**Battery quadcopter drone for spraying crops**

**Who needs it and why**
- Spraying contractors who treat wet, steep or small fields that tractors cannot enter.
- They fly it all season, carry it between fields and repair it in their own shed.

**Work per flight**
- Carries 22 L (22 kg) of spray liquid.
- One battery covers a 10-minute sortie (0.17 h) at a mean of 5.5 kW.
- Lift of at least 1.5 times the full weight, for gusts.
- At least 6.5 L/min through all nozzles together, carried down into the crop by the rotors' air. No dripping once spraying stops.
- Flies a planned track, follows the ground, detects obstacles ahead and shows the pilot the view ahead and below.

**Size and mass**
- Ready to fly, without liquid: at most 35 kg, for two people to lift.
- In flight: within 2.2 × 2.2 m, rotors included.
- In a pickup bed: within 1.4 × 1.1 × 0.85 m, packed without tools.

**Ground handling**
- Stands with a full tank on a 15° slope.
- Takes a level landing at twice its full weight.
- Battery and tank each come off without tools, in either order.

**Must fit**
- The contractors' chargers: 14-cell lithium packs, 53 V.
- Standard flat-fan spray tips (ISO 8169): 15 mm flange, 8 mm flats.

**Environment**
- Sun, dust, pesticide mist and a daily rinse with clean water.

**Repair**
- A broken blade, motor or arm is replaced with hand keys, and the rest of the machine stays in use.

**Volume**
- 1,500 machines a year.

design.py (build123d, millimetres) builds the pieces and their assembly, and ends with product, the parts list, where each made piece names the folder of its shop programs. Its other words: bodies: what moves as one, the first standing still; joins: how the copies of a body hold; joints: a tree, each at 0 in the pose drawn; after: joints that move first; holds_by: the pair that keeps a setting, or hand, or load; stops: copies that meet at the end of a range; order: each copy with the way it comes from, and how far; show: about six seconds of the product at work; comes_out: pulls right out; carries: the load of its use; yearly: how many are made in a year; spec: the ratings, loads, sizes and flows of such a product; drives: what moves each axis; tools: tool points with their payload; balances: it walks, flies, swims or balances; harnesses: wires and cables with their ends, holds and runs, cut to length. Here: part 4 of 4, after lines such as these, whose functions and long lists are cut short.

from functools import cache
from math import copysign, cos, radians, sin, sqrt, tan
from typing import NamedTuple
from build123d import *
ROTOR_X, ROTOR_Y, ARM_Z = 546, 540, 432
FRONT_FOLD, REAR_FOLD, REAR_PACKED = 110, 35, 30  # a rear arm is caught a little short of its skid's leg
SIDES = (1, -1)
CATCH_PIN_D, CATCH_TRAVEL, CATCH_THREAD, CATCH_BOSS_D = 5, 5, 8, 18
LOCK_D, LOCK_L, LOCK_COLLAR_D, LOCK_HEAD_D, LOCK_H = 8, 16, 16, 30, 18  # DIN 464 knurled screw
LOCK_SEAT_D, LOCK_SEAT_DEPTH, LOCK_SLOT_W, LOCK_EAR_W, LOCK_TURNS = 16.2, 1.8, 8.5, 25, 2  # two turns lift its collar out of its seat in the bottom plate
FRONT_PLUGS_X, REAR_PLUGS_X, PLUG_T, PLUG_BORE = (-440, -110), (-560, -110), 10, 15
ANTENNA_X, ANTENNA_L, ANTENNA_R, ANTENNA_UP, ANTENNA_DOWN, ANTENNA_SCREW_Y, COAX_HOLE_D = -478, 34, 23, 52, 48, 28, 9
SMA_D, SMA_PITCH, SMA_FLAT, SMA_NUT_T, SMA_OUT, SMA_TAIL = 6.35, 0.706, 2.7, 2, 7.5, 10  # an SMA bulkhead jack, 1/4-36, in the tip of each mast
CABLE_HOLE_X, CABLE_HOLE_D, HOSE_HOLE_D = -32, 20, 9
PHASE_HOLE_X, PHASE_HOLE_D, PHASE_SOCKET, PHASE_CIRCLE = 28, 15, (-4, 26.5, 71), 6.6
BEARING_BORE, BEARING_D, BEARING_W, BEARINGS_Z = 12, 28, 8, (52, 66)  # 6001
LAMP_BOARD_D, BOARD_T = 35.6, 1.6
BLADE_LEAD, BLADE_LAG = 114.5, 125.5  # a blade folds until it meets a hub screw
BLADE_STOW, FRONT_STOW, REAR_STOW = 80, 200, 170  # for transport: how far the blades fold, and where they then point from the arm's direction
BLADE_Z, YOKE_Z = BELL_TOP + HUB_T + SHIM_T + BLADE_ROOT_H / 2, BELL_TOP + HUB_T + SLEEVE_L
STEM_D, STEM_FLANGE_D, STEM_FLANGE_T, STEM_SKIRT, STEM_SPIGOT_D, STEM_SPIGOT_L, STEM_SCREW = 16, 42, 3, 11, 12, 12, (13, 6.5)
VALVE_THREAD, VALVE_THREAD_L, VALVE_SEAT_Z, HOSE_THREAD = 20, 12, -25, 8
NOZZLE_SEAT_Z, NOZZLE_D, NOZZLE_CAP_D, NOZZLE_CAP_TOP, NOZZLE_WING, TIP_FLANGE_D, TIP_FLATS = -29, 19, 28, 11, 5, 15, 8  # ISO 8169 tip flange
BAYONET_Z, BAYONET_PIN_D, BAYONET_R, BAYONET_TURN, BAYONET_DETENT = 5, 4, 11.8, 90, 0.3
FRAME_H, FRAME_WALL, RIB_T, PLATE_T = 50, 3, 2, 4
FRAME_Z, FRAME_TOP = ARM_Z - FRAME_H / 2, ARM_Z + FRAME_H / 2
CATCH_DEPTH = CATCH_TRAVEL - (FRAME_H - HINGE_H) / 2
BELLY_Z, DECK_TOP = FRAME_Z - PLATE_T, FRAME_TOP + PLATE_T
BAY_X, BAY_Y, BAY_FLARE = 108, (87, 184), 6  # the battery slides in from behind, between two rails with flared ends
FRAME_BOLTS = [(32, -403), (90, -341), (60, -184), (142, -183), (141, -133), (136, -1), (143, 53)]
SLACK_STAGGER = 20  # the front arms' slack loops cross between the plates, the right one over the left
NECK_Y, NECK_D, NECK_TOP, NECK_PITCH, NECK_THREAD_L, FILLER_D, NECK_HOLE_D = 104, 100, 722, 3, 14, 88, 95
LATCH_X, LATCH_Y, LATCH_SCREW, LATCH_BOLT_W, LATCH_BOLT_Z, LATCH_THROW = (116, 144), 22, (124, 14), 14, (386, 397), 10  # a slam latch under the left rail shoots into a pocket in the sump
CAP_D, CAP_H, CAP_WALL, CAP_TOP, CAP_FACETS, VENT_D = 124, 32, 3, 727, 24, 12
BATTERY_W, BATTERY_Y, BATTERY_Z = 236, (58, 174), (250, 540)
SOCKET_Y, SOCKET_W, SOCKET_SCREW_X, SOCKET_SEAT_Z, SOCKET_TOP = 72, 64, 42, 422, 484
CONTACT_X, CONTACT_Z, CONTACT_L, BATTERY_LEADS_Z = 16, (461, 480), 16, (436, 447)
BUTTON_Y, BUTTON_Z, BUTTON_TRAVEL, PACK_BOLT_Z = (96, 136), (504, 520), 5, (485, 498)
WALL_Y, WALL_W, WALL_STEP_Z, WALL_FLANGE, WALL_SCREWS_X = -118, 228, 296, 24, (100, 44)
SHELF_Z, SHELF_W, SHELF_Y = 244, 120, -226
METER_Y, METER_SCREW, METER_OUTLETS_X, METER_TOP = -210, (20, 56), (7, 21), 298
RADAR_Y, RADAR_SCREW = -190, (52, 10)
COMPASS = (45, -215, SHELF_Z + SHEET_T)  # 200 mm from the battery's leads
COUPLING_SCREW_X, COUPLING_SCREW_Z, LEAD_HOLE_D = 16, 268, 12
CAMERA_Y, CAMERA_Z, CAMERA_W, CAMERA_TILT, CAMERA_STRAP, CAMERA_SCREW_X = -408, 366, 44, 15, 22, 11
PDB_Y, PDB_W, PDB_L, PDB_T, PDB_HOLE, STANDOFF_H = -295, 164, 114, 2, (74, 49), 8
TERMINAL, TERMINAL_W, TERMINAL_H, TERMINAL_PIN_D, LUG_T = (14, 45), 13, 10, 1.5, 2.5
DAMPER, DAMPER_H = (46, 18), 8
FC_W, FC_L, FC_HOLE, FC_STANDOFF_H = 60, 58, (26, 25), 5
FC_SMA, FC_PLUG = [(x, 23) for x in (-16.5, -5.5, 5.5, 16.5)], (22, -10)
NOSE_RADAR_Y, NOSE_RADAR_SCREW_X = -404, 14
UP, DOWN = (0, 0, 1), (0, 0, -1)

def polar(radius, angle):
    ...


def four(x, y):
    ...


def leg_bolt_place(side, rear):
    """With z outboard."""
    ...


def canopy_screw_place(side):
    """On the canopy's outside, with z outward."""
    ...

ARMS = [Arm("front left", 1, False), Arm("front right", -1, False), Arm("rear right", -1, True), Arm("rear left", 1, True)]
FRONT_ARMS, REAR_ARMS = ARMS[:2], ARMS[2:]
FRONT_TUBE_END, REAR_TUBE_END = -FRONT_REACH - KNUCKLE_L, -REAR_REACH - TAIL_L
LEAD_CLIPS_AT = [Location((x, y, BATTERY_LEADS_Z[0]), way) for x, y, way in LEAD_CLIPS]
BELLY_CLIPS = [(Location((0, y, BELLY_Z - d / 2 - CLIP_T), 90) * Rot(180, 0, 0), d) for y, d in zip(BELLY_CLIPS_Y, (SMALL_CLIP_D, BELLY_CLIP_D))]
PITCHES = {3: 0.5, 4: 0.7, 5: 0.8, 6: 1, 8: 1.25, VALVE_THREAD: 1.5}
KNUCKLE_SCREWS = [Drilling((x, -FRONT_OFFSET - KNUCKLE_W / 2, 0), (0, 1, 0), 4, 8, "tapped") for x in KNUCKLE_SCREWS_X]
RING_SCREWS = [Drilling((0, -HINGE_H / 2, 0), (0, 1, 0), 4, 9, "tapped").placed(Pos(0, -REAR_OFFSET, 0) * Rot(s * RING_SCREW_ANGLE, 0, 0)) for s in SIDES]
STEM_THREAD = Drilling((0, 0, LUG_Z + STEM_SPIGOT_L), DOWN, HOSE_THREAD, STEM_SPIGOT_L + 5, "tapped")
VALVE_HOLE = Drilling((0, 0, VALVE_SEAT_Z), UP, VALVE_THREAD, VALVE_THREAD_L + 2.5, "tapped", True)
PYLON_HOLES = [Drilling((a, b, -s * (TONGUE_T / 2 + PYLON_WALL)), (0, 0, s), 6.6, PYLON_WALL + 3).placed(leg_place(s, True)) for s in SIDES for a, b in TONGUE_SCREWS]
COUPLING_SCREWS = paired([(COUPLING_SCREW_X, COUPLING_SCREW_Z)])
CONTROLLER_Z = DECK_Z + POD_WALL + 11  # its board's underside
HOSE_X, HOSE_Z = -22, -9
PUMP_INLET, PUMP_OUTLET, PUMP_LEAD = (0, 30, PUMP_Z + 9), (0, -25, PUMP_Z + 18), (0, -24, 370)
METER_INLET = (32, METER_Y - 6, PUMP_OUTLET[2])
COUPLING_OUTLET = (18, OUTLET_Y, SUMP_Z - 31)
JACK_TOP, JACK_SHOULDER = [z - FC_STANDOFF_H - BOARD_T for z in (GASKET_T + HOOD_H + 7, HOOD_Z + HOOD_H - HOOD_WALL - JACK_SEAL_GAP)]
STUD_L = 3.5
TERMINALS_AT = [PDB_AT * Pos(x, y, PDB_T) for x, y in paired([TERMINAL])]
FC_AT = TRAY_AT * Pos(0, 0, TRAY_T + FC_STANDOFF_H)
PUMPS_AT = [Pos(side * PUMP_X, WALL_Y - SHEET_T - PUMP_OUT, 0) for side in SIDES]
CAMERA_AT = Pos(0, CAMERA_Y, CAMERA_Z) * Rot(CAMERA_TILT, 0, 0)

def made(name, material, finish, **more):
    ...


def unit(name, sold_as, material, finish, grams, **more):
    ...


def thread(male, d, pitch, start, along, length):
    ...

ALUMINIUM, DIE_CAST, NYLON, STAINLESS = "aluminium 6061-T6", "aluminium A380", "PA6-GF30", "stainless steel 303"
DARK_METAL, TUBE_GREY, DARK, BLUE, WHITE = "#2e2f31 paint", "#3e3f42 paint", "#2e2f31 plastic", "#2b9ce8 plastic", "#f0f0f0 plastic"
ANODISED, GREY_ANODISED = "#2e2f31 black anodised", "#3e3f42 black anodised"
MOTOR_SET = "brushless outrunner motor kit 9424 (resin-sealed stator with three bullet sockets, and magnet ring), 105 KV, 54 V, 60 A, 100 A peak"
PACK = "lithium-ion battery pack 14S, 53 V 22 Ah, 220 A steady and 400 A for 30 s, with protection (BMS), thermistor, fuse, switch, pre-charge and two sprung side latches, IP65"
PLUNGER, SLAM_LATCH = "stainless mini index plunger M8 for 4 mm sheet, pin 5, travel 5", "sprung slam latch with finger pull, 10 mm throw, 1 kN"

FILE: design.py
THREADS = {
    "Filler neck": [thread(True, NECK_D, NECK_PITCH, (0, 0, 0), DOWN, NECK_THREAD_L + NECK_PITCH)],
    "Tank cap": [thread(False, NECK_D, NECK_PITCH, (0, 0, NECK_TOP - CAP_TOP - NECK_THREAD_L), UP, NECK_THREAD_L)],
    "Spray stem": [thread(False, HOSE_THREAD, PITCHES[HOSE_THREAD], STEM_THREAD.at, DOWN, STEM_SPIGOT_L)],
    "Spray tee": [thread(False, VALVE_THREAD, 1.5, VALVE_HOLE.at, UP, VALVE_HOLE.depth)],
}
# Every screw in a tapped hole is set with threadlocker, which also seals the studs in the control tray.
STANDARD = {
    "ISO7380 M3x5": ["Control screw"], "ISO7380 M3x6": ["Board screw", "Hood screw"], "ISO7380 M3x8": ["Cover screw"], "ISO7380 M3x20": ["Shoe screw"],
    "ISO7380 M4x6": ["Tube screw", "Key screw"], "ISO7380 M4x8": ["Belly screw", "Angle screw", "Canopy screw"], "ISO7380 M4x10": ["Radar screw"], "ISO7380 M5x40": ["Leg bolt"], "ISO4017 M5x65": ["Frame bolt"],
    "ISO7380 M6x10": ["Terminal screw"], "ISO7380 M6x12": ["Pylon screw"], "ISO7380 M6x16": ["Shaft screw"], "ISO10642 M6x25": ["Blade screw"],
    "ISO4762 M3x12": ["Hub screw", "Stem screw"], "ISO4762 M3x14": ["Antenna screw"],
    "ISO4762 M4x8": ["Wall screw", "Bracket screw", "Nose screw"], "ISO4762 M4x10": ["Coupling screw", "Camera screw", "Flange screw", "Latch screw"],
    "ISO4762 M4x12": ["Pump screw", "Meter screw"], "ISO4762 M4x20": ["Clamp screw"], "ISO4762 M4x40": ["Motor screw"],
    "ISO10511 M3": ["Damper nut", "Antenna nut"], "ISO10511 M4": ["Pump nut", "Meter nut"], "ISO7040 M5": ["Frame nut", "Leg nut"], "ISO7040 M6": ["Hinge nut"], "ISO7089 M4": ["Flange washer"], "ISO7089 M6": ["Hinge washer"],
    "TAPPING 3.9x13": ["Clip screw", "Socket screw"], "FOOT 20x5": ["Tank pad"], "ORING 16.5x2": ["Valve seal"], "ORING 6x2": ["Jack seal"], "ORING 8x2": ["Socket seal"], "BEARING 6001": ["Bearing outer ring", "Bearing inner ring"],
}
BLACK_SCREWS = ["Blade screw", "Hub screw", "Shaft screw", "Cover screw", "Clamp screw", "Key screw", "Tube screw", "Shoe screw", "Antenna screw", "Antenna nut", "Leg bolt", "Leg nut", "Pylon screw", "Frame bolt", "Frame nut", "Hinge nut", "Hinge washer", "Flange washer", "Camera screw"]
PIECES = {
    **made("Frame", NYLON, DARK),
    **made("Top plate", "aluminium 7075-T6", ANODISED),
    **made("Bottom plate", "aluminium 7075-T6", ANODISED),
    **made("Canopy", "ASA", BLUE),
    **made("Canopy angle", ALUMINIUM, ANODISED),
    **made("Tank", "HDPE", WHITE),
    **made("Filler neck", "HDPE", WHITE, threads=THREADS["Filler neck"]),
    **made("Tank cap", "PP", WHITE, threads=THREADS["Tank cap"]),
    **made("Cap seal", "rubber FKM", "black rubber"),
    **made("Left skid", ALUMINIUM, TUBE_GREY),
    **made("Right skid", ALUMINIUM, TUBE_GREY),
    **made("Foot", "rubber EPDM", "black rubber"),
    **made("Front leg socket", DIE_CAST, DARK_METAL),
    **made("Rear leg socket", DIE_CAST, DARK_METAL),
    **made("Pump wall", "aluminium 5052-H32", DARK_METAL),
    **made("Camera bracket", "aluminium 5052-H32", DARK_METAL),
    **made("Distribution board", "FR4", "green"),
    **made("Control board", "FR4", "green"),
    **made("Lamp board", "FR4", "white"),
    **made("Control tray", ALUMINIUM, ANODISED),
    **made("Control gasket", "silicone", "black rubber"),
    **made("Control hood", "PC-ABS", DARK),
    **made("Front tube", "aluminium 7075-T6", GREY_ANODISED),
    **made("Rear tube", "aluminium 7075-T6", GREY_ANODISED),
    **made("Knuckle", ALUMINIUM, ANODISED),
    **made("Hinge ring", ALUMINIUM, ANODISED),
    **made("Tail shoe", ALUMINIUM, ANODISED),
    **made("Hinge pin", "stainless steel 420", "stainless steel"),
    **made("Harness bush", "foam", "dark grey foam"),
    **made("Upper antenna clamp", "ASA", DARK),
    **made("Lower antenna clamp", "ASA", DARK),
    **made("Motor clamp", ALUMINIUM, ANODISED),
    **made("Controller housing", DIE_CAST, DARK_METAL),
    **made("Controller cover", DIE_CAST, DARK_METAL),
    **made("Motor base", DIE_CAST, DARK_METAL),
    **made("Motor bell", DIE_CAST, DARK_METAL),
    **made("Motor shaft", STAINLESS, "stainless steel"),
    **made("Inner spacer", ALUMINIUM, "aluminium"),
    **made("Outer spacer", ALUMINIUM, "aluminium"),
    **made("Blade hub", "aluminium 7075-T6", ANODISED),
    **made("Blade yoke", "aluminium 7075-T6", ANODISED),
    **made("CW blade", "PPS-GF40", "#3e3f42 plastic"),
    **made("CCW blade", "PPS-GF40", "#3e3f42 plastic"),
    **made("Lamp lens", "PC", "clear"),
    **made("Spray stem", NYLON, DARK),
    **made("Spray tee", NYLON, DARK, threads=THREADS["Spray tee"]),
    **made("Bar tube", "stainless steel 304", DARK_METAL),
    **made("Nozzle elbow", NYLON, DARK),
    **made("Nozzle cap", "acetal (POM)", BLUE),
    **unit("Battery", PACK, "PC-ABS", "#a9adb5 plastic", 8480),
    **unit("Left battery latch", PACK, NYLON, DARK, 10),
    **unit("Right battery latch", PACK, NYLON, DARK, 10),
    **unit("Battery socket", "blind-mate battery socket with floating contacts for two blades, 80 V 250 A, 400 A for 30 s", "PBT-GF30", DARK, 110),
    **unit("Stator", MOTOR_SET, "electrical steel", "steel", 408),
    **unit("Winding", MOTOR_SET, "copper", "copper", 170),
    **unit("Magnet ring", MOTOR_SET, "steel", DARK_METAL, 235),
    **unit("Speed controller", "potted field-oriented speed controller, 14S 54 V 120 A, CAN, with 12 V lamp output", "FR4", "#1f5c3a plastic", 95),
    **unit("Pump", "brushless diaphragm pump with driver, 54 V 60 W, 4 L/min at 3 bar, FKM seals", NYLON, DARK, 390),
    **unit("Flow meter", "two-channel flow meter with four push-in outlets, 12 V, CAN", NYLON, DARK, 95),
    **unit("Tank coupling", "tank docking coupling whose cup floats 3 mm each way, with two 12 mm outlets and level pick-up, 12 V, CAN, brass inserts", "PP", DARK, 60, threads=[thread(False, 4, 0.7, (x, WALL_Y, z), (0, 1, 0), 8) for x, z in COUPLING_SCREWS]),
    **unit("Tank latch", SLAM_LATCH, NYLON, DARK, 10),
    **unit("Tank bolt", SLAM_LATCH, NYLON, DARK, 8),
    **unit("Tank valve", "self-closing tank outlet with strainer, weld-in", "HDPE", DARK, 18),
    **unit("Level sensor", "magnetic float level rod 345 mm, weld-in flange", "HDPE", "stainless steel", 55),
    **unit("Filler screen", "filler basket strainer for a 100 mm neck", "PP", WHITE, 32),
    **unit("Vent", "weld-in one-way breather valve 12 mm, 15 L/min at 10 mbar", "PP", "#c8c8c8 plastic", 1),
    **unit("Hose elbow", "push-in elbow, 8 mm hose to a long brass M8 thread with sealant, 10 bar", "PA6", DARK, 9, threads=[thread(True, HOSE_THREAD, PITCHES[HOSE_THREAD], STEM_THREAD.at, DOWN, STEM_SPIGOT_L)]),
    **unit("Check valve", "anti-drip check valve cartridge M20 x 1.5, opens at 0.5 bar, with bleed screw and its two FKM seals", "acetal (POM)", DARK, 16, threads=[thread(True, VALVE_THREAD, 1.5, VALVE_HOLE.at, UP, VALVE_THREAD_L)]),
    **unit("Nozzle tip", "flat fan spray tip 110-025 with 8 mm flats, 1 L/min at 3 bar", "acetal (POM)", BLUE, 1),
    **unit("Nozzle seal", "flat nozzle gasket 16.2 x 8 x 3.2", "rubber FKM", "black rubber", 0.5),
    **unit("Terrain radar", "millimetre-wave terrain radar, 12 V 2 W, CAN, brass inserts", "PBT-GF30", DARK, 130, threads=[thread(False, 4, 0.7, (x, y, 0), DOWN, 9) for x, y in four(*RADAR_SCREW)]),
    **unit("Obstacle radar", "millimetre-wave obstacle radar, 12 V 2 W, CAN", "PBT-GF30", DARK, 50),
    **unit("Camera", "twin camera, forward and down, with 5.8 GHz video transmitter and antenna, 12 V 5 W, CAN, brass inserts", "PC-ABS", DARK, 110, threads=[thread(False, 4, 0.7, (s * CAMERA_W / 2, 0, 0), (-s, 0, 0), 9) for s in SIDES]),
    **unit("RTK antenna", "helical RTK antenna, SMA", "ASA", DARK, 20, threads=[thread(False, SMA_D, SMA_PITCH, (0, 0, SMA_NUT_T + 0.3), UP, 6)]),
    **unit("Whip antenna", "868 MHz whip antenna, SMA", "ASA", DARK, 8, threads=[thread(False, SMA_D, SMA_PITCH, (0, 0, SMA_NUT_T), UP, 6)]),
    **unit("Mast jack", "sealed SMA bulkhead jack on RG178", "brass", "gold", 3, threads=[thread(True, SMA_D, SMA_PITCH, (0, 0, 0), UP, SMA_OUT)]),
    **unit("Mast nut", "SMA panel nut, 1/4-36", "brass", "blackened steel", 0.4, threads=[thread(False, SMA_D, SMA_PITCH, (0, 0, 0), UP, SMA_NUT_T)]),
    **unit("Antenna jack", "sealed SMA bulkhead jack, board mount, long barrel", "brass", "gold", 4),
    **unit("Control socket", "M8 socket, 8 poles, board mount, IP67", "brass", "nickel", 6),
    **unit("Hood vent", "vent membrane on a self-adhesive polyester ring, 10 mm, IP67", "PET", WHITE, 0.05),
    **unit("Compass", "potted three-axis compass, 12 V, CAN", "PC-ABS", DARK, 6),
    **unit("Power terminal", "board power terminal M6, 25 pins, 250 A", "brass", "tin", 13, threads=[thread(False, 6, 1, (0, 0, TERMINAL_H), DOWN, TERMINAL_H)]),
    **unit("Harness clip", "nylon P-clip 16 mm", "PA6", DARK, 1.5),
    **unit("Belly clip", "nylon P-clip 13 mm", "PA6", DARK, 1.5),
    **unit("Small clip", "nylon P-clip 10 mm", "PA6", DARK, 1),
    **unit("Phase grommet", "flanged rubber grommet 12 x 15 x 3", "silicone", "black rubber", 0.4),
    **unit("Cable grommet", "flanged rubber grommet 16 x 20 x 10", "silicone", "black rubber", 1.6),
    **unit("Lead grommet", "flanged rubber grommet 5 x 9 x 2.5", "silicone", "black rubber", 0.2),
    **unit("Antenna grommet", "flanged rubber grommet 5 x 9 x 2.5", "silicone", "black rubber", 0.2),
    **unit("Damper", "rubber buffer mount 8 x 8 M3, two studs", "rubber", "black rubber", 1.5, threads=[thread(True, 3, 0.5, (0, 0, 0), DOWN, 6), thread(True, 3, 0.5, (0, 0, DAMPER_H), UP, 4)]),
    **unit("Standoff", "nickel-plated hexagon spacer M3 x 8 with short stud", "brass", "nickel", 1.6, threads=[thread(True, 3, 0.5, (0, 0, 0), DOWN, STUD_L), thread(False, 3, 0.5, (0, 0, STANDOFF_H), DOWN, 6)]),
    **unit("Short standoff", "nickel-plated hexagon spacer M3 x 5 with short stud", "brass", "nickel", 1.1, threads=[thread(True, 3, 0.5, (0, 0, 0), DOWN, STUD_L), thread(False, 3, 0.5, (0, 0, FC_STANDOFF_H), DOWN, 4)]),
    **unit("Lock screw", "knurled thumb screw M8 x 16, with collar and nylon locking patch, head 30 x 18, class 5.8, black zinc-nickel", "steel", "blackened steel", 57, threads=[thread(True, LOCK_D, PITCHES[LOCK_D], (0, 0, 0), DOWN, LOCK_L)]),
    **unit("Catch body", PLUNGER, STAINLESS, "black stainless steel", 3, threads=[thread(True, CATCH_THREAD, PITCHES[CATCH_THREAD], (0, 0, 0), DOWN, PLATE_T)]),
    **unit("Catch pin", PLUNGER, STAINLESS, DARK, 8),
    **unit("Slot trim", "rubber edge trim for 1.5 mm sheet, cut to 185 mm", "rubber EPDM", "black rubber", 2),
    **unit("Frame sleeve", "anodised spacer sleeve 5.3 x 8 x 50", ALUMINIUM, "aluminium", 3.8),
    **unit("Hinge bush", "wrapped composite bush 8 x 10 x 10", "mild steel strip with sintered bronze and PTFE lining", "tin-plated steel", 2.1),
    **unit("Circlip", "internal circlip DIN 472 28 x 1.2", "stainless spring steel", "stainless steel", 1.8, flexible=True),
    **unit("Friction washer", "PTFE-coated shim washer 12.1 x 30 x 0.5", "stainless steel 304", "black stainless steel", 2.3),
    **unit("Disc spring", "disc spring DIN 2093 C, 25 x 12.2 x 0.7, 600 N", "stainless spring steel", "black stainless steel", 2, flexible=True),
    **unit("Blade sleeve", "anodised spacer sleeve 6.2 x 12 x 14.2", ALUMINIUM, "aluminium", 3.2),
    **{name: {"bought": size, **({"finish": "black stainless steel"} if name in BLACK_SCREWS else {})} for size, names in STANDARD.items() for name in names},
}


# ---- What belongs to each arm


def copies(name, count, group=0):
    """The names of a run of copies; group counts the runs."""
    return [f"{name}-{group * count + k + 1}" for k in range(count)]


def of(arm, name, count=1):
    """An arm's copies of a piece."""
    if name in ("Front tube", "Knuckle", "Rear tube", "Hinge ring", "Tail shoe", "Shoe screw", "Slot trim") or name.startswith("Mast") or "ntenna" in name:
        return copies(name, count, ARMS.index(arm) % 2)
    return copies(name, count, ARMS.index(arm) // 2 if name.endswith(" blade") else ARMS.index(arm))


def one(arm, name):
    return of(arm, name)[0]


def tube_of(arm):
    return one(arm, "Rear tube" if arm.rear else "Front tube")


def root_of(arm):
    return one(arm, "Hinge ring" if arm.rear else "Knuckle")


def skid_of(side):
    return "Left skid-1" if side > 0 else "Right skid-1"


def blades_of(arm):
    return of(arm, "CCW blade" if arm.spin > 0 else "CW blade", 2)


ON_ARM = {"Tube screw": 2, "Hinge bush": 2, "Harness bush": 2, "Motor clamp": 1, "Clamp screw": 2, "Key screw": 2, "Controller housing": 1, "Speed controller": 1, "Controller cover": 1, "Cover screw": 2,
          "Lead grommet": 1, "Cable grommet": 1, "Phase grommet": 1, "Motor base": 1, "Motor screw": 4, "Stator": 1, "Winding": 1, "Bearing outer ring": 2, "Outer spacer": 1, "Circlip": 1, "Lamp lens": 1, "Lamp board": 1, "Hose elbow": 1, "Spray stem": 1,
          "Stem screw": 4, "Spray tee": 1, "Check valve": 1, "Bar tube": 2, "Nozzle elbow": 2, "Nozzle seal": 2, "Nozzle tip": 2, "Nozzle cap": 2}
ON_REAR_ARM = {"Tail shoe": 1, "Shoe screw": 2, "Slot trim": 1, "Mast jack": 2, "Mast nut": 2, "Antenna grommet": 2, "Upper antenna clamp": 1, "Lower antenna clamp": 1, "Antenna screw": 2, "Antenna nut": 2, "RTK antenna": 1, "Whip antenna": 1}
ON_ROTOR = {"Motor bell": 1, "Motor shaft": 1, "Bearing inner ring": 2, "Inner spacer": 1, "Magnet ring": 1, "Shaft screw": 1, "Blade hub": 1, "Hub screw": 4, "Friction washer": 4, "Disc spring": 2, "Blade sleeve": 2, "Blade yoke": 1, "Blade screw": 2}


def arm_bodies(arm):
    def listed(table):
        return [copy for name, count in table.items() for copy in of(arm, name, count)]

    return {f"{arm.name} arm": [tube_of(arm), root_of(arm), *listed(ON_ARM), *listed(ON_REAR_ARM if arm.rear else {})], f"{arm.name} lock": of(arm, "Lock screw"), f"{arm.name} rotor": listed(ON_ROTOR),
            **{f"{arm.name} blade {k + 1}": [blade] for k, blade in enumerate(blades_of(arm))}, f"{arm.name} catch": of(arm, "Catch pin")}


def ready_to_fold(*arms):
    """Propellers folded along their arms, locks undone and catches pulled."""
    moves = {f"{arm.name} {joint}": angle for arm in arms for joint, angle in (("rotor", arm.stowed), ("blade 1", BLADE_STOW), ("blade 2", -BLADE_STOW), ("lock", 360 * LOCK_TURNS))}
    return moves | {f"{arm.name} catch": CATCH_TRAVEL for arm in arms if not arm.rear}


def sprung_bolt(name, on, at, axis, travel, pair):
    """The moving part of a bought latch, which the spring inside it keeps shot."""
    return {"name": name, "type": "slide", "on": on, "moves": name, "at": list(at), "axis": list(axis), "range": [0, travel], "holds_by": pair}


def folded(*arms):
    return {f"{arm.name} fold": REAR_PACKED if arm.rear else FRONT_FOLD for arm in arms}


def arm_joints(arm):
    behind = ARMS[3 - ARMS.index(arm)]  # a front arm folds into the room that the rear one has left
    body, lock, rotor = f"{arm.name} arm", f"{arm.name} lock", f"{arm.name} rotor"
    catch = sprung_bolt(f"{arm.name} catch", "frame", arm.catch.position, *((UP, CATCH_DEPTH) if arm.rear else (DOWN, CATCH_TRAVEL)), of(arm, "Catch pin") + of(arm, "Catch body"))
    return [
        {"name": f"{arm.name} fold", "type": "hinge", "on": "frame", "moves": body, "at": list(arm.hinge.position), "axis": [0, 0, arm.side], "range": [0, arm.fold],
         "after": ready_to_fold(arm) if arm.rear else {**ready_to_fold(behind, arm), **folded(behind)}, "holds_by": [one(arm, "Lock screw"), "Bottom plate-1"]},
        {"name": lock, "type": "screw", "on": body, "moves": lock, "at": list(arm.lock), "axis": DOWN, "pitch": PITCHES[LOCK_D], "range": [0, 360 * LOCK_L / PITCHES[LOCK_D]], "comes_out": True},
        {**catch, "after": {**ready_to_fold(arm), **folded(arm)}} if arm.rear else catch,
        {"name": rotor, "type": "hinge", "on": body, "moves": rotor, "at": list(arm.at.position + (0, 0, BEARINGS_Z[1])), "axis": [0, 0, arm.spin]},
        *[{"name": f"{arm.name} blade {k + 1}", "type": "hinge", "on": rotor, "moves": f"{arm.name} blade {k + 1}", "at": list(pivot.position + (0, 0, BLADE_Z)), "axis": [0, 0, arm.spin], "range": [-BLADE_LAG, BLADE_LEAD],
           "holds_by": [of(arm, "Friction washer", 4)[2 + k], blades_of(arm)[k]]} for k, pivot in enumerate(arm.pivots)],
    ]


def arm_stops(arm):
    slot = [one(arm, "Lock screw"), "Bottom plate-1"]
    return [{"joint": f"{arm.name} fold", "at": 0, "between": slot}, {"joint": f"{arm.name} fold", "at": arm.fold, "between": [tube_of(arm), skid_of(arm.side)] if arm.rear else slot}]


def arm_joins(arm):
    """The lamp is bedded in silicone and can be cut free, the controller lies in heat-conducting adhesive, and the other bonds are epoxy."""
    pairs = [("Motor clamp", "Lamp lens", "glue"), ("Lamp board", "Lamp lens", "glue"), ("Speed controller", "Controller housing", "glue"),
             ("Magnet ring", "Motor bell", "glue"), ("Spray stem", "Spray tee", "glue"),
             ("Phase grommet", "Controller cover", "press"), ("Cable grommet", "Controller housing", "press"), ("Lead grommet", "Controller housing", "press")]
    if arm.rear:
        pairs += [("Rear tube", "Tail shoe", "glue"), ("Slot trim", "Rear tube", "glue"), ("Upper antenna clamp", "Rear tube", "clamp"), ("Lower antenna clamp", "Rear tube", "clamp")]
    return [
        *[[one(arm, a), one(arm, b), how] for a, b, how in pairs],
        [tube_of(arm), root_of(arm), "glue"], [one(arm, "Motor clamp"), tube_of(arm), "clamp"],
        *[[bush, root_of(arm), "press"] for bush in of(arm, "Hinge bush", 2)],
        *[[bush, tube_of(arm), "press"] for bush in of(arm, "Harness bush", 2) + (of(arm, "Antenna grommet", 2) if arm.rear else [])],
        *[[ring, one(arm, "Motor base"), "press"] for ring in of(arm, "Bearing outer ring", 2)],
        *[[ring, one(arm, "Motor shaft"), "press"] for ring in of(arm, "Bearing inner ring", 2)],
        *[[tube, other, "glue"] for tube, elbow in zip(of(arm, "Bar tube", 2), of(arm, "Nozzle elbow", 2)) for other in (elbow, one(arm, "Spray tee"))],
        *[[cap, elbow, "snap"] for cap, elbow in zip(of(arm, "Nozzle cap", 2), of(arm, "Nozzle elbow", 2))],
    ]


# ---- Order of assembly


def put(names, way=None, travel=40):
    step = {"put": [names] if isinstance(names, str) else names}
    return {**step, "from": list(way), "travel": travel} if way else step


def aside(name, steps, way, travel):
    return [{"group": name, "steps": steps}, put(f"@{name}", way, travel)]


def spot(place, *point):
    return [round(v, 2) for v in (place * Pos(*point)).position]


def heading(place, *way):
    return [round(v, 5) for v in (place * Pos(*way)).position - place.position]


def bar_steps(arm):
    """The bar is bonded in a jig, which holds the nozzles plumb and the bar across the way of flight."""
    steps = [put(of(arm, "Spray tee")), put(of(arm, "Check valve"), DOWN)]
    for k, side in enumerate(SIDES):
        tube, elbow, seal, tip, cap = [of(arm, name, 2)[k] for name in ("Bar tube", "Nozzle elbow", "Nozzle seal", "Nozzle tip", "Nozzle cap")]
        group, step = aside(f"{arm.name} nozzle {k + 1}", [put(cap), put(tip, UP), put(seal, UP)], DOWN, 30)
        steps += [put(tube, (side, 0, 0)), put(elbow, (side, 0, 0)), group, {**step, "turn": {"at": list(arm.nozzles[k].position), "axis": UP, "angle": BAYONET_TURN}}]
    return steps


def antenna_steps(arm):
    steps = list(map(put, of(arm, "Antenna grommet", 2), (UP, DOWN)))
    for k, (name, clamp, antenna, out, back) in enumerate((("RTK", "Upper antenna clamp", "RTK antenna", UP, DOWN), ("link", "Lower antenna clamp", "Whip antenna", DOWN, UP))):
        steps += aside(f"{arm.name} {name} mast", [put(of(arm, clamp)), put(of(arm, "Mast jack", 2)[k], back, 70), put(of(arm, "Mast nut", 2)[k], out), put(of(arm, antenna), out)], out, 40)
    return [*steps, put(of(arm, "Antenna screw", 2), UP), put(of(arm, "Antenna nut", 2), DOWN)]


def arm_steps(arm):
    out, back, flipped = heading(arm.at, 1, 0, 0), heading(arm.at, -1, 0, 0), arm.at * arm.flip
    low, high = zip(of(arm, "Bearing outer ring", 2), of(arm, "Bearing inner ring", 2))
    bushes, plugs = of(arm, "Hinge bush", 2), of(arm, "Harness bush", 2)
    steps = [put(root_of(arm)), put(bushes[0], DOWN), put(bushes[1], UP), put(tube_of(arm), out, 150), put(plugs[0], back, 240), put(plugs[1], out, 170),
             *[put(screw, heading(flipped * hole.seat, *UP)) for screw, hole in zip(of(arm, "Tube screw", 2), RING_SCREWS if arm.rear else KNUCKLE_SCREWS)]]
    if arm.rear:
        steps += [put(of(arm, "Slot trim"), back, 100), put(of(arm, "Tail shoe"), back), put(of(arm, "Shoe screw", 2), heading(flipped, 0, -1, 0)), *antenna_steps(arm)]
    return steps + [
        put(of(arm, "Motor clamp"), out, 110), *[put(screw, heading(arm.at, 0, side, 0)) for screw, side in zip(of(arm, "Key screw", 2), SIDES)], put(of(arm, "Clamp screw", 2), heading(arm.at, 0, -1, 0)),
        {"put": of(arm, "Hose elbow"), "path": [[0, 0, 16], heading(arm.at, 90, 0, 0)]},
        put(of(arm, "Spray stem"), DOWN), put(of(arm, "Stem screw", 4), DOWN), *aside(f"{arm.name} bar", bar_steps(arm), DOWN, 30),
        put(of(arm, "Controller housing"), UP), put(of(arm, "Lead grommet") + of(arm, "Cable grommet"), UP), put(of(arm, "Speed controller"), UP),
        put(of(arm, "Controller cover"), UP), put(of(arm, "Cover screw", 2) + of(arm, "Phase grommet"), UP),
        *aside(f"{arm.name} spindle", [put(of(arm, "Motor base")), put(list(low), UP), put(of(arm, "Motor shaft"), DOWN), put(of(arm, "Outer spacer") + of(arm, "Inner spacer"), UP), put(list(high), UP), put(of(arm, "Circlip"), UP)], UP, 40),
        put(of(arm, "Stator") + of(arm, "Winding"), UP), put(of(arm, "Motor screw", 4), UP, 70),
        *aside(f"{arm.name} bell", [put(of(arm, "Motor bell")), put(of(arm, "Magnet ring"), DOWN)], UP, 50), put(of(arm, "Shaft screw"), UP),
        *aside(f"{arm.name} lamp", [put(of(arm, "Lamp lens")), put(of(arm, "Lamp board"), back)], out, 30),
    ]


def propeller_steps(arm):
    washers = of(arm, "Friction washer", 4)
    return [put(names, UP) for names in (of(arm, "Blade hub"), of(arm, "Hub screw", 4), of(arm, "Blade sleeve", 2), washers[:2], blades_of(arm), washers[2:], of(arm, "Disc spring", 2), of(arm, "Blade yoke"), of(arm, "Blade screw", 2))]


def skid_steps(k, side):
    skid = skid_of(side)
    steps = [put(skid), *[{"put": [foot], "along": skid} for foot in copies("Foot", 2, k)]]
    for n, (socket, rear) in enumerate((("Front leg socket", False), ("Rear leg socket", True))):
        place = leg_bolt_place(side, rear)
        steps += [put(f"{socket}-{k + 1}", heading(place, -1, 0, 0), 60), put(f"Leg bolt-{2 * k + n + 1}", heading(place, *UP), 50), put(f"Leg nut-{2 * k + n + 1}", heading(place, *DOWN))]
    flange = [step for screw, washer in zip(copies("Flange screw", 4, k), copies("Flange washer", 4, k)) for step in aside(screw.lower().replace("-", " "), [put(screw), put(washer, UP, 15)], DOWN, 15)]
    return [*aside(skid[:-2].lower(), steps, (side, 0, -0.5), 80), *flange, put(copies("Pylon screw", 2, k), heading(PYLON_HOLES[2 * k].seat, *UP), 30)]


PACK_LATCHES = {"left battery latch": "Left battery latch-1", "right battery latch": "Right battery latch-1"}
ORDER = [
    put("Bottom plate-1"), put("Frame-1", UP), put(["Battery socket-1", *copies("Small clip", 2), *copies("Frame sleeve", 2 * len(FRAME_BOLTS))], UP, 60),
    put(copies("Socket screw", 2) + copies("Clip screw", 2, 2), UP, 60),
    put("Top plate-1", UP, 60), put(copies("Frame bolt", 2 * len(FRAME_BOLTS)), UP, 80), put(copies("Frame nut", 2 * len(FRAME_BOLTS)), DOWN),
    *[step for k, side in enumerate(SIDES) for step in skid_steps(k, side)],
    *[step for arm in ARMS for step in aside(f"{arm.name} arm", arm_steps(arm), (arm.side, 0, 0) if arm.rear else heading(arm.at, 1, 0, 0), 120)],
    put(copies("Hinge pin", 4), UP, 80), put(copies("Hinge washer", 4), DOWN, 25), put(copies("Hinge nut", 4) + copies("Lock screw", 4), DOWN, 25),
    *[put(of(arm, "Catch body") + of(arm, "Catch pin"), DOWN, 25) for arm in ARMS],
    put(copies("Harness clip", 4), UP, 60), put(copies("Clip screw", 4), UP, 60), put(["Tank latch-1", "Tank bolt-1"], DOWN), put(copies("Latch screw", 2), DOWN),
    put(["Small clip-3", "Belly clip-1"], DOWN), put(copies("Belly screw", 2), DOWN), put(["Pump wall-1", "Camera bracket-1"], DOWN), {"put": copies("Wall screw", 4), "path": [[0, 0, -110], [0, -110, 0]]}, put(copies("Bracket screw", 2), DOWN, 60),
    put("Tank coupling-1", (0, 1, 0)), put(copies("Coupling screw", 2), (0, -1, 0)), put("Terrain radar-1", DOWN), put([*copies("Radar screw", 4), "Compass-1"], UP),
    put("Pump-1", (1, 0, 0), 100), put("Pump-2", (-1, 0, 0), 100),
    *[{"put": copies("Pump screw", 4)[k::2], "path": [[0, -12, 0], [side * 250, 0, 0]]} for k, side in enumerate(SIDES)], put(copies("Pump screw", 4, 1), (0, -1, 0), 400), put("Flow meter-1", UP), put(copies("Meter screw", 2), UP),
    put(copies("Pump nut", 8), (0, 1, 0)), put(copies("Meter nut", 2), DOWN),
    put("Camera-1", DOWN, 60), put("Camera screw-1", (1, 0, 0), 20), put("Camera screw-2", (-1, 0, 0), 20),
    put(["Obstacle radar-1", *copies("Canopy angle", 2), *copies("Standoff", 4), *copies("Tank pad", 4)], UP), put(copies("Nose screw", 2) + copies("Angle screw", 2), UP),
    *aside("electronics", [
        put("Control tray-1"), put(copies("Short standoff", 4), UP),
        *aside("control board", [put("Control board-1"), put([*copies("Antenna jack", 4), "Control socket-1"], UP)], UP, 30), put(copies("Control screw", 4), UP),
        put(["Control gasket-1", *copies("Jack seal", 4), "Socket seal-1"], UP), put("Control hood-1", UP), put([*copies("Hood screw", 4), "Hood vent-1"], UP),
        put(copies("Damper", 4), DOWN), *aside("distribution board", [put("Distribution board-1"), put(copies("Power terminal", 2), UP)], DOWN, 40), put(copies("Damper nut", 4), DOWN)], UP, 60),
    put(copies("Board screw", 4), UP), put(copies("Terminal screw", 2), UP),
    put("Canopy-1", (0, -1, 0), 300), *[put(f"Canopy screw-{k + 1}", canopy_screw_place(side).z_dir, 20) for k, side in enumerate(SIDES)],
    *[step for arm in ARMS for step in propeller_steps(arm)],
    {"group": "battery", "steps": [put(["Battery-1", *PACK_LATCHES.values()])]},
    {**put("@battery", (0, 1, 0), 240), "aside": {copy: [-side * BUTTON_TRAVEL, 0, 0] for side, copy in zip(SIDES, PACK_LATCHES.values())}},
    {"group": "tank", "steps": [put("Tank-1"), put("Filler neck-1", UP), put("Tank valve-1", DOWN), put("Valve seal-1", DOWN), put("Level sensor-1", DOWN, 360), put("Filler screen-1", UP, 90),
                                *aside("cap", [put("Tank cap-1"), put("Cap seal-1", DOWN), put("Vent-1", UP)], UP, 40)]},
    {**put("@tank", UP, 300), "aside": {"Tank bolt-1": [LATCH_THROW, 0, 0]}},
]


# ---- Wiring and hoses
# VBAT: the battery, 53 V, 148 A in a hover with a full tank and 350 A for seconds at full thrust, which is 1.65 times the laden weight. In flight its BMS only warns.
#   Its own switch, pre-charge and fuse cut every drive, and pulling it out backward isolates the aircraft. Two 2 AWG leads with ring lugs take it from the socket to the distribution board.
#   Each motor: a 120 A sensorless speed controller under it, on 8 AWG from an XT90 (37 A in that hover) and a CAN pair, in its arm's harness. There are no brakes or encoders.
#   Its phases are short 10 AWG silicone leads (200 C) in the motor's cooling air.
#   Each pump: its own driver, 1.2 A through a 3 A fuse, with the payload's CAN bus, in the belly harness.
# FLIGHT: 12 V for the control module alone, from a fused converter of its own, with the payload's converter standing by through a diode.
# PORT1 to PORT6: 12 V from the payload's converter, each through its own resettable fuse, for both radars, flow meter, level pick-up, camera and compass.
#   They share the payload's CAN bus, which is apart from the motors'. The camera sends its video over its own radio.
# +12V: each lamp takes 0.1 A from its speed controller's 12 V output.
# +3V3: the converter on the control board, 0.4 A, for the processor, its sensors, the two RTK receivers and the data link. The remote control's stop disarms the drives over CAN.

VOLTS, DRIVE_AMPS, PHASE_AMPS, PUMP_AMPS = 53, 37, 51, 1.2
PDB, WIRED = "Distribution board-1", "Board screw-1"  # the body is wired once that board is screwed down
HOSE = {"kind": "PU hose 8x6 black", "d": 8, "finish": "black rubber"}


def end(copy, by, at, out, **more):
    return {"on": copy, "by": by, "at": list(at), "out": list(out), **more}


def socket(number, **more):
    return {"board": PDB, "ref": f"J{number}", **more}


def hold(copy, place):
    return {"by": copy, "at": spot(place, 0, 0, 0), "along": heading(place, 1, 0, 0)}


def led(side, *points):
    """Points on the left, or their mirror images."""
    return [[side * x, y, z] for x, y, z in points]


def cores(*rows):
    """Each row is net, colour and amps, from pin 1 on at both ends."""
    return [[net, str(pin), str(pin), colour, amps] for pin, (net, colour, amps) in enumerate(rows, 1)]


def unit_cable(start, stop, net, amps=0.2):
    kind = {"kind": "4x0.25 twisted pair cable", "d": 4.6} if amps > 1 else {"kind": "4x0.14 twisted pair cable", "d": 4}
    return {**kind, "from": start, "to": stop, "cores": cores((net, "red", amps), ("GND", "black", amps), ("AUXH", "white", 0.05), ("AUXL", "blue", 0.05))}


def arm_harness(arm):
    """The hose, the coaxial cables and the controller's leads are drawn through the tube before their plugs go on."""
    n, s, controller = ARMS.index(arm), arm.side, one(arm, "Speed controller")
    ends = {
        "power": socket(2 + n, fitted_in_place=True, keyed="any drive socket will do", mm2=8.7, after=WIRED), "bus": socket(6 + n, keyed="each controller has its own address", after=WIRED),
        "meter": end("Flow meter-1", "fitting", (s * METER_OUTLETS_X[not arm.rear], METER_Y, METER_TOP), UP, after=WIRED),
        "drive": end(controller, "lead", spot(arm.at, CABLE_HOLE_X + 1, 0, CONTROLLER_Z), DOWN,
                     pins={str(pin): spot(arm.at * Pos(CABLE_HOLE_X, 0, CONTROLLER_Z), x, y, 0) for pin, (x, y) in enumerate(((2, -3.3), (2, 3.3), (-3.5, -0.7), (-3.5, 0.7)), 1)}),
        "elbow": end(one(arm, "Hose elbow"), "fitting", spot(arm.at, HOSE_X, 0, HOSE_Z), heading(arm.at, -1, 0, 0), after=one(arm, "Hose elbow")),
    }
    holds = {"clip": {**hold(one(arm, "Harness clip"), arm.clip), "after": one(arm, "Harness clip")},
             **{name: hold(bush, arm.at * Pos(x, 0, 0)) for name, bush, x in zip(("inner", "outer"), of(arm, "Harness bush", 2), REAR_PLUGS_X if arm.rear else FRONT_PLUGS_X)}}
    runs = [["outer", 102, "drive"], ["outer", 92, "elbow"], {"via": ["inner", 465 if arm.rear else 340, "outer"], "cover": "braid"}]
    cables = [{**HOSE, "from": "meter", "to": "elbow"},
              {"kind": "2x0.14 twisted pair cable", "d": 3, "from": "bus", "to": "drive", "cores": [["CANH", "1", "3", "white", 0.05], ["CANL", "2", "4", "blue", 0.05]]}]
    if arm.rear:
        for name, mast, z, jack in zip(("rtk", "link"), of(arm, "Mast jack", 2), (ANTENNA_UP - SMA_TAIL, SMA_TAIL - ANTENNA_DOWN), (3, 2) if s > 0 else (0, 1)):
            x = abs(FC_SMA[jack][0])
            ends[f"{name}_jack"] = end(f"Antenna jack-{jack + 1}", "SMA", spot(FC_AT, *FC_SMA[jack], BOARD_T + JACK_TOP), UP, exit=[0, 1, 0], fitted_in_place=True, keyed="coloured sleeves", after=WIRED)
            ends[name] = end(mast, "solder", spot(arm.at, ANTENNA_X, 0, z), DOWN if z > 0 else UP, fitted_in_place=True, after=mast)
            runs += [[f"{name}_jack", 175, *led(s, (x + 3, -240, 510), (x / 2 + 15, -215, 484), (28, -188, 456)), "clip"], ["inner", 115, spot(arm.at, ANTENNA_X - 12, 0, z / 4), name]]
            cables.append({"kind": "coax RG178", "d": 1.8, "from": f"{name}_jack", "to": name})
        runs += [{"via": ["power", 180, *led(s, (44, -246, 518), (34, -216, 518), (32, -214, 462), (34, -192, 440)), "clip"], "dressed": True},
                 ["bus", 150, *led(s, (56, -234, 492), (44, -212, 472), (40, -186, 450)), "clip"],
                 ["meter", 185, *led(s, (14, -196, 370), (24, -182, 412)), "clip"],
                 {"via": ["clip", 325, spot(arm.at, REAR_TUBE_END + 30, 0, 0), "inner"], "cover": "braid"}]
    else:
        runs += [["power", 150, *led(s, (41, -360, 517), (36, -378, 490), (34, -376, 450)), "clip"], ["bus", 115, *led(s, (54, -358, 494), (42, -370, 474), (38, -370, 446)), "clip"],
                 ["meter", 290, *led(s, (30, -250, 358), (34, -350, 368), (34, -384, 402)), "clip"],
                 {"via": ["clip", 365, *led(s, (20, -290, ARM_Z), (10, -240, ARM_Z - s * SLACK_STAGGER / 2), (36, -210, ARM_Z)), spot(arm.at, FRONT_TUBE_END, 0, 0), "inner"], "cover": "braid"}]
    return {"name": f"{arm.name} arm".capitalize(), "after": controller, "ends": ends, "holds": holds, "runs": runs, "cables": cables,
            "wires": [["VBAT", "power.2", "drive.2", "AWG8 silicone red", DRIVE_AMPS], ["GND", "power.1", "drive.1", "AWG8 silicone black", DRIVE_AMPS]]}


def pod_harnesses(arm):
    controller, across = one(arm, "Speed controller"), heading(arm.at, 0, 1, 0)
    leads, sockets = arm.at * Pos(PHASE_HOLE_X, 0, CONTROLLER_Z + BOARD_T), arm.at * Plane(PHASE_SOCKET, x_dir=UP, z_dir=(1, 0, 0)).location

    def phases(copy, by, place, **more):
        return end(copy, by, spot(place, 0, 0, 0), heading(place, *UP), pins={phase: spot(place, *polar(PHASE_CIRCLE / 2, 120 * k), 0) for k, phase in enumerate("UVW")}, **more)

    return [
        {"name": f"{arm.name} phases".capitalize(), "after": of(arm, "Motor screw", 4)[0], "runs": [["controller", 61, spot(arm.at, 27, 6, 66), "stator"]],
         "ends": {"controller": phases(controller, "lead", leads), "stator": phases(one(arm, "Stator"), "bullet", sockets, amps=70, mm2=6, keyed="coloured sleeves")},
         "wires": [[phase, f"controller.{phase}", f"stator.{phase}", f"AWG10 silicone {colour}", PHASE_AMPS] for phase, colour in zip("UVW", ("yellow", "blue", "orange"))]},
        {"name": f"{arm.name} lamp".capitalize(), "after": controller, "runs": [{"via": ["controller", 120, *[spot(arm.at, *p) for p in ((1, 0, 16), (14, 12, 4), (20, 0, -12), (26, -12, 0))], "lamp"], "cover": "twisted"}],
         "ends": {"controller": end(controller, "lead", spot(arm.at, 0, 0, CONTROLLER_Z), DOWN, row=across, pitch=1.5),
                  "lamp": {"board": one(arm, "Lamp board"), "ref": "J1", "by": "solder", "out": heading(arm.at, -1, 0, 0)}},
         "wires": [["+12V", "controller.1", "lamp.1", "AWG26 silicone red", 0.1], ["GND", "controller.2", "lamp.2", "AWG26 silicone black", 0.1]]},
    ]


def battery_lead(k, net, colour, to_clip, to_board):
    """It runs round the tank in the frame's right rail."""
    z, lug = BATTERY_LEADS_Z[k], spot(TERMINALS_AT[k], 0, 0, TERMINAL_H)
    way = [[-121, -8, z], "corner", to_clip, "clip", to_board]
    return {"name": f"Battery {colour}", "after": "Socket screw-1", "runs": [["socket", 135, [-90, SOCKET_Y - 1, z], [-118, 60, z], "rail", 131, *way, "board"]],
            "holds": {"rail": {"by": "tape", "on": "Frame-1", "at": [-122, 20, z], "along": [0, -1, 0]}, "corner": {"by": "tape", "on": "Frame-1", "at": [-63.5, -91.5, z], "along": [0.57, -0.82, 0]},
                      "clip": hold(f"Small clip-{k + 1}", LEAD_CLIPS_AT[k])},
            "ends": {"socket": end("Battery socket-1", "lead", (-SOCKET_W / 2, SOCKET_Y, z), (-1, 0, 0)), "board": end(f"Power terminal-{k + 1}", "ring M6", lug, (0, 1, 0), row=UP, amps=250, mm2=35, after=WIRED)},
            "wires": [[net, "socket.1", "board.1", f"AWG2 silicone {colour}", len(ARMS) * DRIVE_AMPS]]}


def pump_hoses(k):
    pump, place, s = f"Pump-{k + 1}", PUMPS_AT[k], SIDES[k]
    return [
        {"name": f"Suction hose {k + 1}", "after": "Meter screw-1", "runs": [["coupling", 109, "pump"]], "cables": [{**HOSE, "kind": "PU hose 12x9 black", "d": 12, "from": "coupling", "to": "pump"}],
         "ends": {"coupling": end("Tank coupling-1", "fitting", *led(s, COUPLING_OUTLET, (1, 0, 0))), "pump": end(pump, "fitting", spot(place, *PUMP_INLET), (0, 1, 0))}},
        {"name": f"Pressure hose {k + 1}", "after": "Meter screw-1", "runs": [["pump", 70, "meter"]], "cables": [{**HOSE, "from": "pump", "to": "meter"}],
         "ends": {"pump": end(pump, "fitting", spot(place, *PUMP_OUTLET), (0, -1, 0)), "meter": end("Flow meter-1", "fitting", *led(s, METER_INLET, (1, 0, 0)))}},
    ]


ANY_PORT = "the 12 V CAN ports are alike"
BELLY_UNITS = {"pump1": (10, "PUMP1", PUMP_AMPS), "pump2": (11, "PUMP2", PUMP_AMPS), "radar": (13, "PORT2"), "meter": (14, "PORT3"), "level": (15, "PORT4"), "compass": (16, "PORT5")}  # socket, supply, amps

HARNESSES = [
    battery_lead(0, "VBAT", "red", 90, 121), battery_lead(1, "GND", "black", 64, 122),
    *[harness for arm in ARMS for harness in (arm_harness(arm), *pod_harnesses(arm))], *pump_hoses(0), *pump_hoses(1),
    {"name": "Belly", "after": WIRED,
     "ends": {**{f"{name}_plug": socket(number, keyed="each pump has its own address" if "pump" in name else ANY_PORT) for name, (number, *supply) in BELLY_UNITS.items()},
              **{f"pump{k + 1}": end(f"Pump-{k + 1}", "lead", spot(place, *PUMP_LEAD), (0, -1, 0)) for k, place in enumerate(PUMPS_AT)},
              "radar": end("Terrain radar-1", "lead", (-10, RADAR_Y - 30, SHELF_Z - 4), (0, -1, 0)), "meter": end("Flow meter-1", "lead", (8, METER_Y - 14, METER_TOP - 20), (0, -1, 0)),
              "level": end("Tank coupling-1", "M8 4", (0, WALL_Y, COUPLING_SCREW_Z), (0, -1, 0)), "compass": end("Compass-1", "lead", spot(Pos(COMPASS), -6, -9, 4), (0, -1, 0))},
     "holds": {"rear": hold("Small clip-3", BELLY_CLIPS[0][0]), "front": hold("Belly clip-1", BELLY_CLIPS[1][0]), "fan": {"at": [0, -385, DECK_TOP + 4], "along": UP}},
     "runs": [["pump1", 121, "rear"], ["pump2", 121, "rear"], ["level", 186, [0, -185, 305], [0, -205, 375], "rear"], {"via": ["rear", 96, "front"], "cover": "braid"},
              ["radar", 220, [-10, -250, 270], [-8, -290, 375], "front"], ["meter", 180, [8, -255, 305], [8, -292, 376], "front"], {"via": ["front", 103, [0, -380, 420], "fan"], "cover": "braid"},
              ["compass", 210, [30, -256, 275], [16, -292, 372], "front"], *[["fan", 100 if "pump" in name else 92, f"{name}_plug"] for name in BELLY_UNITS]],
     "cables": [unit_cable(f"{name}_plug", name, *supply) for name, (_, *supply) in BELLY_UNITS.items()]},
    {"name": "Obstacle radar", "after": WIRED, "runs": [["plug", 90, [-20, -360, 502], "radar"]], "cables": [unit_cable("plug", "radar", "PORT1")],
     "ends": {"plug": socket(12, keyed=ANY_PORT), "radar": end("Obstacle radar-1", "lead", (-24, NOSE_RADAR_Y - 6, DECK_TOP + 32), (0, 1, 0))}},
    {"name": "Camera", "after": WIRED, "runs": [["plug", 180, [17, -358, 500], [18, -374, 470], [17, -370, 400], "camera"]], "cables": [unit_cable("plug", "camera", "PORT6", 0.4)],
     "ends": {"plug": socket(17, keyed=ANY_PORT), "camera": end("Camera-1", "lead", spot(CAMERA_AT, 15, 22, 0), heading(CAMERA_AT, 0, 1, 0))}},
    {"name": "Control", "after": WIRED, "runs": [["plug", 74, "module"]],
     "ends": {"plug": socket(19), "module": end("Control socket-1", "M8 8", spot(FC_AT, *FC_PLUG, BOARD_T + JACK_TOP), UP, exit=[1, 0, 0])},
     "cables": [{"kind": "8x0.14 twisted pair cable", "d": 5, "from": "plug", "to": "module",
                 "cores": cores(("FLIGHT", "red", 0.2), ("VSENSE", "yellow", 0.01), ("CANH", "white", 0.05), ("CANL", "blue", 0.05),
                                ("AUXH", "grey", 0.05), ("AUXL", "brown", 0.05), ("TEMP", "green", 0.01), ("GND", "black", 0.2))}]},
]


def rotors(turns):
    return {f"{arm.name} rotor": 360 * turns for arm in ARMS}


PARKED = {f"{arm.name} rotor": 360 * 10 + arm.stowed for arm in ARMS}

product = {
    "name": "Agricultural spraying quadcopter, 22 L",
    "yearly": 1500,
    "pieces": PIECES,
    "bodies": {
        "frame": ["Frame-1"],
        **{name: body for arm in ARMS for name, body in arm_bodies(arm).items()},
        "tank": ["Tank-1", "Filler neck-1", "Tank valve-1", "Valve seal-1", "Level sensor-1", "Filler screen-1"],
        "cap": ["Tank cap-1", "Cap seal-1", "Vent-1"],
        "tank latch": ["Tank bolt-1"],
        "battery": ["Battery-1"],
        **{name: [copy] for name, copy in PACK_LATCHES.items()},
    },
    "joins": [
        *[join for arm in ARMS for join in arm_joins(arm)],
        *[[foot, skid_of(side), "press"] for k, side in enumerate(SIDES) for foot in copies("Foot", 2, k)],
        *[[pad, "Top plate-1", "glue"] for pad in copies("Tank pad", 4)],
        *[[jack, "Control board-1", "solder"] for jack in (*copies("Antenna jack", 4), "Control socket-1")],
        *[[terminal, PDB, "solder"] for terminal in copies("Power terminal", 2)], ["Hood vent-1", "Control hood-1", "glue"], ["Compass-1", "Pump wall-1", "glue"],
        ["Filler neck-1", "Tank-1", "weld"], ["Tank valve-1", "Tank-1", "weld"], ["Level sensor-1", "Tank-1", "weld"], ["Filler screen-1", "Filler neck-1", "rests"], ["Vent-1", "Tank cap-1", "weld"], ["Cap seal-1", "Tank cap-1", "press"],
    ],
    "joints": [
        *[joint for arm in ARMS for joint in arm_joints(arm)],
        sprung_bolt("tank latch", "frame", (LATCH_X[0], LATCH_Y, sum(LATCH_BOLT_Z) / 2), (1, 0, 0), LATCH_THROW, ["Tank bolt-1", "Tank latch-1"]),
        {"name": "tank lift", "type": "slide", "on": "frame", "moves": "tank", "at": [0, 0, ARM_Z], "axis": UP, "range": [0, 300], "comes_out": True, "after": {"tank latch": LATCH_THROW}, "holds_by": ["Tank bolt-1", "Tank-1"]},
        {"name": "filler cap", "type": "screw", "on": "tank", "moves": "cap", "at": [0, NECK_Y, NECK_TOP], "axis": UP, "pitch": NECK_PITCH, "range": [0, 360 * NECK_THREAD_L / NECK_PITCH], "comes_out": True},
        {"name": "battery slide", "type": "slide", "on": "frame", "moves": "battery", "at": [0, BAY_Y[0], FRAME_TOP], "axis": [0, 1, 0], "range": [0, 240], "comes_out": True,
         "after": dict.fromkeys(PACK_LATCHES, BUTTON_TRAVEL), "holds_by": ["Left battery latch-1", "Frame-1"]},
        *[sprung_bolt(name, "battery", (side * BATTERY_W / 2, sum(BUTTON_Y) / 2, sum(BUTTON_Z) / 2), (-side, 0, 0), BUTTON_TRAVEL, [copy, "Battery-1"]) for side, (name, copy) in zip(SIDES, PACK_LATCHES.items())],
    ],
    "stops": [stop for arm in ARMS for stop in arm_stops(arm)],
    # 105 rpm/V is 0.091 N m an ampere: 5.4 N m at 60 A, and 9.1 at 100 A.
    "drives": [{"joint": f"{arm.name} rotor", "by": [one(arm, "Stator"), one(arm, "Magnet ring")], "rated": 5.4, "peak": 9, "speed": 4700 * 6} for arm in ARMS],
    "tools": [{"on": "Tank-1", "at": [0, 3, 521], "payload_kg": 22}],
    "carries": [{"on": ["Tank-1"], "newtons": 216}],
    "balances": True,
    "harnesses": HARNESSES,
    "order": ORDER,
    "show": [
        {"light": True, "move": rotors(10), "seconds": 3, "steady": True},
        {"move": PARKED, "seconds": 0.6},
        {"move": {**ready_to_fold(*ARMS), **PARKED}, "seconds": 0.8},
        {"move": folded(*REAR_ARMS), "seconds": 0.6},
        {"move": {**{f"{arm.name} catch": CATCH_DEPTH for arm in REAR_ARMS}, **folded(*FRONT_ARMS)}, "seconds": 1.2},
    ],
    "spec": {"grams": 27500, "volts": VOLTS, "watts": 5500, "run_hours": 0.17,  # 19 kg net and the 8.5 kg battery; mean power and time of a sortie, which starts at 7.8 kW
             "flows": [{"of": "water", "bar": 3, "in": spot(ARMS[0].at, HOSE_X + 3, 0, HOSE_Z), "out": spot(nozzle, 0, 0, NOZZLE_SEAT_Z - 6), "bore": 4} for nozzle in ARMS[0].nozzles]},
}
